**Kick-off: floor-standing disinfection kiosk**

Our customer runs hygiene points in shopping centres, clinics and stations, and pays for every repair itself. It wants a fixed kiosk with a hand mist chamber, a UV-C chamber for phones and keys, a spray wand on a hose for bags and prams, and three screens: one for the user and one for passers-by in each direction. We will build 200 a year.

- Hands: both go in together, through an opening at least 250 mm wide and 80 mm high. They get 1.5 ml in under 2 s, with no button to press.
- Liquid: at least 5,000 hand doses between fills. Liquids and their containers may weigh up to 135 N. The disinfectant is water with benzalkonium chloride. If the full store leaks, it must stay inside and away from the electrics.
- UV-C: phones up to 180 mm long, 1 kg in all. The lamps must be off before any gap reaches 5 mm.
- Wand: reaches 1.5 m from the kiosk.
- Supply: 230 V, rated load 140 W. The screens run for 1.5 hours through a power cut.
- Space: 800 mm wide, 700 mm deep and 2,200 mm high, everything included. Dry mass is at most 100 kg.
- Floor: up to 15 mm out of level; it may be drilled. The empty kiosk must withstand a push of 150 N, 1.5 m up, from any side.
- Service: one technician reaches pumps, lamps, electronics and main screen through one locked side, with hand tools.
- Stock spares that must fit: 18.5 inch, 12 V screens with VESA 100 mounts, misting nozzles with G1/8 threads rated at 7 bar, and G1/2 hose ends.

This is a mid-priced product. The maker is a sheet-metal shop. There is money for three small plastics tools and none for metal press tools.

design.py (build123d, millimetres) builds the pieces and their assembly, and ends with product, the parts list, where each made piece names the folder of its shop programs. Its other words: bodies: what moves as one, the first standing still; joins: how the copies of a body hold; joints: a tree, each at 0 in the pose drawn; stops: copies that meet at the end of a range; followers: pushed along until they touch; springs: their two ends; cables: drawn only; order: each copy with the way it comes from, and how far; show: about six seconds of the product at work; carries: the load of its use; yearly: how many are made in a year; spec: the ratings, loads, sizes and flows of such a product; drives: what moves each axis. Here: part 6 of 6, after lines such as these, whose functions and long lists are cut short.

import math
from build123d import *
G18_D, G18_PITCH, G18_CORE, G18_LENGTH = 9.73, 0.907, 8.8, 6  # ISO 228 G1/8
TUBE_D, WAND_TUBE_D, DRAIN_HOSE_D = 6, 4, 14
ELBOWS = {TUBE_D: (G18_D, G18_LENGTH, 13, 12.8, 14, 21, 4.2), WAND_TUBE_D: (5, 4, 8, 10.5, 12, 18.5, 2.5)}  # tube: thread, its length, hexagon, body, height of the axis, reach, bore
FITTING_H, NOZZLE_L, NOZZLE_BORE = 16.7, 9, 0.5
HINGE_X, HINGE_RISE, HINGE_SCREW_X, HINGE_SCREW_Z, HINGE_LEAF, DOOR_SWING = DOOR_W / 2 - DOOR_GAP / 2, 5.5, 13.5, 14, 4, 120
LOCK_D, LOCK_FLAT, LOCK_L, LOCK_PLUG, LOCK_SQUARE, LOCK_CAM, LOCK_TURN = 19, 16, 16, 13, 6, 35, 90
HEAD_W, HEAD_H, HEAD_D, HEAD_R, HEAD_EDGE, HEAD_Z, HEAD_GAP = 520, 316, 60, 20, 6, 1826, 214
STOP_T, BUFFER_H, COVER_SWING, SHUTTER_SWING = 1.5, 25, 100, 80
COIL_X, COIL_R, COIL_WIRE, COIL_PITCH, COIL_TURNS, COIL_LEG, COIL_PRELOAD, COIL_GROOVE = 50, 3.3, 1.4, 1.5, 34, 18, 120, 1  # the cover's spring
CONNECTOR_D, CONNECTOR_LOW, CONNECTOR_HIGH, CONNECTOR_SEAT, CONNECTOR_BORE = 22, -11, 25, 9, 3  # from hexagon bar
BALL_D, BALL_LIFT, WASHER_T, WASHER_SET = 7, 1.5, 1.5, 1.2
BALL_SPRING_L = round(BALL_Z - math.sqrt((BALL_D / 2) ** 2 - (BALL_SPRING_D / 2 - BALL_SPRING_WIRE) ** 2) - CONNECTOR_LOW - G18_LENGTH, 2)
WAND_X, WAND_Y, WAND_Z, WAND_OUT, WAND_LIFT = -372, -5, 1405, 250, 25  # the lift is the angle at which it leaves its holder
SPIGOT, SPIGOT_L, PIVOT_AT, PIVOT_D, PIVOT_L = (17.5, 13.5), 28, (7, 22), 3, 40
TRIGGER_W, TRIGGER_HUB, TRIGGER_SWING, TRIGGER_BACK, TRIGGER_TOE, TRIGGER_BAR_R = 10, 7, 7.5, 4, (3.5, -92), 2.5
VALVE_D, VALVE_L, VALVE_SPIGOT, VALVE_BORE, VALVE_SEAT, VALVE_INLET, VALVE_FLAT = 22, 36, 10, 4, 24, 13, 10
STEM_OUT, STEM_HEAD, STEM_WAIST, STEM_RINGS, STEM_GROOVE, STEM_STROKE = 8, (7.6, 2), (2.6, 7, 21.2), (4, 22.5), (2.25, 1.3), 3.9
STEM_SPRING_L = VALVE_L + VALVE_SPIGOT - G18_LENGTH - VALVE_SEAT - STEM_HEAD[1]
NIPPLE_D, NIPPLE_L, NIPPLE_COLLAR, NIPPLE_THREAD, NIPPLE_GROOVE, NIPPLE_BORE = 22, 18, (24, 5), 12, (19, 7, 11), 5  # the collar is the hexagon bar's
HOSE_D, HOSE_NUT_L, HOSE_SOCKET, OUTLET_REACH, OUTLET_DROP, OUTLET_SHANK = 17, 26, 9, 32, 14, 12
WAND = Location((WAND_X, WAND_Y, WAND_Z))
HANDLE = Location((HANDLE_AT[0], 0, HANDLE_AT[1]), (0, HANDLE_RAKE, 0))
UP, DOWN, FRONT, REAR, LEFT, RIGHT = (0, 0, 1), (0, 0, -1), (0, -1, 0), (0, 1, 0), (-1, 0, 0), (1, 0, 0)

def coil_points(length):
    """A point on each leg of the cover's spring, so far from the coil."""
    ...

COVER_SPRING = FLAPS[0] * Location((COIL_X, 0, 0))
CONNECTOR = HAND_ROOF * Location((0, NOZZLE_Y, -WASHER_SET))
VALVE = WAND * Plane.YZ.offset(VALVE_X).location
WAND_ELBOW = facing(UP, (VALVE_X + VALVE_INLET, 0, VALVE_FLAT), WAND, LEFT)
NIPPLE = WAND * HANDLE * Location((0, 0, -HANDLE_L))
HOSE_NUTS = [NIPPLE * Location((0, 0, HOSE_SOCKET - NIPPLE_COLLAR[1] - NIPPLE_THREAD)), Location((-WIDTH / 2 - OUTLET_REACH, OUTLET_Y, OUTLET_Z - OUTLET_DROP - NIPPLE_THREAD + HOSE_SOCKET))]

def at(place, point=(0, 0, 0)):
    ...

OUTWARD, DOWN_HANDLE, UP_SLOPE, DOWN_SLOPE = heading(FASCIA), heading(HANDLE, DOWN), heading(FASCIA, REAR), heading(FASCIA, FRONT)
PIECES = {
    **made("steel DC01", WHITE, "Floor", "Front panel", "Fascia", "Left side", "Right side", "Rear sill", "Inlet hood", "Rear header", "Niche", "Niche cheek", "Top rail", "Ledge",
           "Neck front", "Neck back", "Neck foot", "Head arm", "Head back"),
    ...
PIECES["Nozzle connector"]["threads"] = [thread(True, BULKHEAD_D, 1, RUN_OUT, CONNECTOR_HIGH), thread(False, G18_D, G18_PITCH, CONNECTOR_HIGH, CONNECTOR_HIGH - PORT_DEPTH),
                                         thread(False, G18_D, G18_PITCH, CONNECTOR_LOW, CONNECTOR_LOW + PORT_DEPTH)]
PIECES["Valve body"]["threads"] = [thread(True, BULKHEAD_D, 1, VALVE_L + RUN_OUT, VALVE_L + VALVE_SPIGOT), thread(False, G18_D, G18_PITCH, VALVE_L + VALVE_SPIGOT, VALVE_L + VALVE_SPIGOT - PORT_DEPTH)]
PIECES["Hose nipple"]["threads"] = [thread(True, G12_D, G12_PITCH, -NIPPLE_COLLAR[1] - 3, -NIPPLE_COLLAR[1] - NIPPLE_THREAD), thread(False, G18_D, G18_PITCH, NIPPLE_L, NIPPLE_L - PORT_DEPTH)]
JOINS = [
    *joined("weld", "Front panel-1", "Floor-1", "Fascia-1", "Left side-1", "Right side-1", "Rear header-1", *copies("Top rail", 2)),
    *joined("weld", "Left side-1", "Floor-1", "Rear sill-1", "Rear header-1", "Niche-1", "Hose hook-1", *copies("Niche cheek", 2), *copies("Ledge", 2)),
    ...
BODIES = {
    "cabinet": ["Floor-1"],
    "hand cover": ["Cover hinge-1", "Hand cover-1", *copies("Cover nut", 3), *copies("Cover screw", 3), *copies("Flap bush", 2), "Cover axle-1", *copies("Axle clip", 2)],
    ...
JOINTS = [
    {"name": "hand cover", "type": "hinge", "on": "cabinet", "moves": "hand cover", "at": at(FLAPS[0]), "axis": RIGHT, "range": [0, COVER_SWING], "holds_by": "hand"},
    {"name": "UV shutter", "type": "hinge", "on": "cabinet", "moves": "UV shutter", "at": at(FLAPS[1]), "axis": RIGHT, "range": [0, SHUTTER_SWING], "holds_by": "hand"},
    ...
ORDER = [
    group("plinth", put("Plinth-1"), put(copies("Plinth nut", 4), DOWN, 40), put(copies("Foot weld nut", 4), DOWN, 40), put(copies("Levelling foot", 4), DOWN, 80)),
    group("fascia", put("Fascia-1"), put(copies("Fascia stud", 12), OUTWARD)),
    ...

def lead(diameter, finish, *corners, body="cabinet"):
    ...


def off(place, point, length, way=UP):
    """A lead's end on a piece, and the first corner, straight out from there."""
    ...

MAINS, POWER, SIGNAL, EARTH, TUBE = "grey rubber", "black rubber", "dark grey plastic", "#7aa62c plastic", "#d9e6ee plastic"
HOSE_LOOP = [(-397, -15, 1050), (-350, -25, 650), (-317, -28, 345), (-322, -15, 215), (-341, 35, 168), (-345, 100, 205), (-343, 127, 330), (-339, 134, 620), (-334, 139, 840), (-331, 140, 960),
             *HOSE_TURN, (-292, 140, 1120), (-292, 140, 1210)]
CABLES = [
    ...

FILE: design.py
    {"d": HOSE_D, "finish": "#d6d4d4 rubber", "through": [["wand", at(HOSE_NUTS[0], (0, 0, -HOSE_NUT_L)), DOWN_HANDLE], *[["cabinet", list(point)] for point in HOSE_LOOP], ["cabinet", at(HOSE_NUTS[1], (0, 0, -HOSE_NUT_L)), UP]]},
    lead(WAND_TUBE_D, TUBE, *off(NIPPLE, (0, 0, NIPPLE_L + FITTING_H), 12), at(WAND * HANDLE, (-8.5, 0, -92)), at(WAND * HANDLE, (-8.5, 0, SPIGOT_L + 8)),
         *off(WAND_ELBOW, (ELBOWS[WAND_TUBE_D][5], 0, ELBOWS[WAND_TUBE_D][4]), 24, RIGHT)[::-1], body="wand"),
]

product = {
    "name": "Hand and object disinfection kiosk",
    "yearly": 200,
    "pieces": PIECES,
    "bodies": BODIES,
    "joins": JOINS,
    "joints": JOINTS,
    "stops": [
        {"joint": "hand cover", "at": 0, "between": ["Cover roller-1", "Cover stop-1"]},
        {"joint": "hand cover", "at": COVER_SWING, "between": ["Hand cover-1", "Flap buffer-1"]},
        {"joint": "UV shutter", "at": 0, "between": ["UV shutter-1", "Shutter seal-1"]},
        {"joint": "UV shutter", "at": SHUTTER_SWING, "between": ["UV shutter-1", "Flap buffer-3"]},
        {"joint": "door", "at": DOOR_SWING, "between": ["Hinge door leaf-2", "Hinge frame leaf-2"]},
        {"joint": "trigger", "at": TRIGGER_SWING, "between": ["Trigger-1", "Wand handle-1"]},
    ],
    "followers": [{"joint": "valve", "between": ["Valve stem-1", "Trigger-1"], "toward": -1}],
    "springs": [
        {"copy": "Cover spring-1", "from": ["cabinet", at(COVER_SPRING, coil_points(COIL_LEG)[0])], "to": ["hand cover", at(COVER_SPRING, coil_points(COIL_LEG)[1])]},
        {"copy": "Stem spring-1", "from": ["valve stem", at(VALVE, (0, 0, VALVE_SEAT + STEM_HEAD[1]))], "to": ["wand", at(VALVE, (0, 0, VALVE_SEAT + STEM_HEAD[1] + STEM_SPRING_L))]},
        {"copy": "Ball spring-1", "from": ["cabinet", at(CONNECTOR, (0, 0, CONNECTOR_LOW + G18_LENGTH))], "to": ["ball", at(CONNECTOR, (0, 0, CONNECTOR_LOW + G18_LENGTH + BALL_SPRING_L))]},
    ],
    "drives": [
        {"joint": "wand pump", "by": ["Pump-1", "Pump rotor-1"], "rated": 0.06, "peak": 0.25, "speed": 16800},
        {"joint": "hand pump", "by": ["Pump-2", "Pump rotor-2"], "rated": 0.06, "peak": 0.25, "speed": 16800},
        {"joint": "fan", "by": ["Fan frame-1", "Fan rotor-1"], "rated": 0.003, "peak": 0.006, "speed": 18000},
    ],
    "cables": CABLES,
    "order": ORDER,
    "show": [
        {"move": {"UV shutter": 70}, "seconds": 0.7},
        {"move": {"UV shutter": 0, "hand cover": COVER_SWING}, "seconds": 0.8},
        {"move": {"hand pump": 1440, "anti-drip": BALL_LIFT, "fan": 1440}, "light": True, "seconds": 1},
        {"move": {"anti-drip": 0, "hand cover": 0, "wand": WAND_OUT}, "seconds": 1},
        {"move": {"trigger": TRIGGER_SWING, "wand pump": 1440}, "seconds": 0.8},
        {"move": {"trigger": 0, "wand": 0, "lock": LOCK_TURN}, "seconds": 1},
        {"move": {"door": 100}, "seconds": 1.2},
    ],
    "carries": [{"on": ["Spill tray-1"], "newtons": 135}, {"on": ["Quartz pane-1"], "newtons": 10}],
    "spec": {
        "size": [None, None, HEAD_Z + HEAD_H / 2],
        "grams": 82000,
        "volts": 230, "watts": 140, "run_hours": 1.5,  # on the battery, at 64 W with the screens on and the pumps off
        "mates": [["Screen bridge-1", "VESA 100"], ["Head bracket-1", "VESA 100"], ["Hose nipple-1", "G1/2"], ["Nozzle connector-1", "G1/8"], ["Valve body-1", "G1/8"]],
        "flows": [  # the disinfectant is water with benzalkonium chloride
            {"of": "water", "bar": 7, "in": at(CONNECTOR, (ELBOWS[TUBE_D][5] - 2, 0, CONNECTOR_HIGH + ELBOWS[TUBE_D][4])), "out": at(CONNECTOR, (0, 0, CONNECTOR_LOW - NOZZLE_L + 3)),
             "open": {"anti-drip": BALL_LIFT}, "shut": {"anti-drip": 0}, "bore": NOZZLE_BORE},
            {"of": "water", "bar": 7, "in": at(WAND_ELBOW, (ELBOWS[WAND_TUBE_D][5] - 2, 0, ELBOWS[WAND_TUBE_D][4])), "out": at(VALVE, (0, 0, VALVE_L + VALVE_SPIGOT + NOZZLE_L - 3)),
             "open": {"trigger": TRIGGER_SWING}, "shut": {"trigger": 0}, "bore": NOZZLE_BORE},
        ],
    },
}
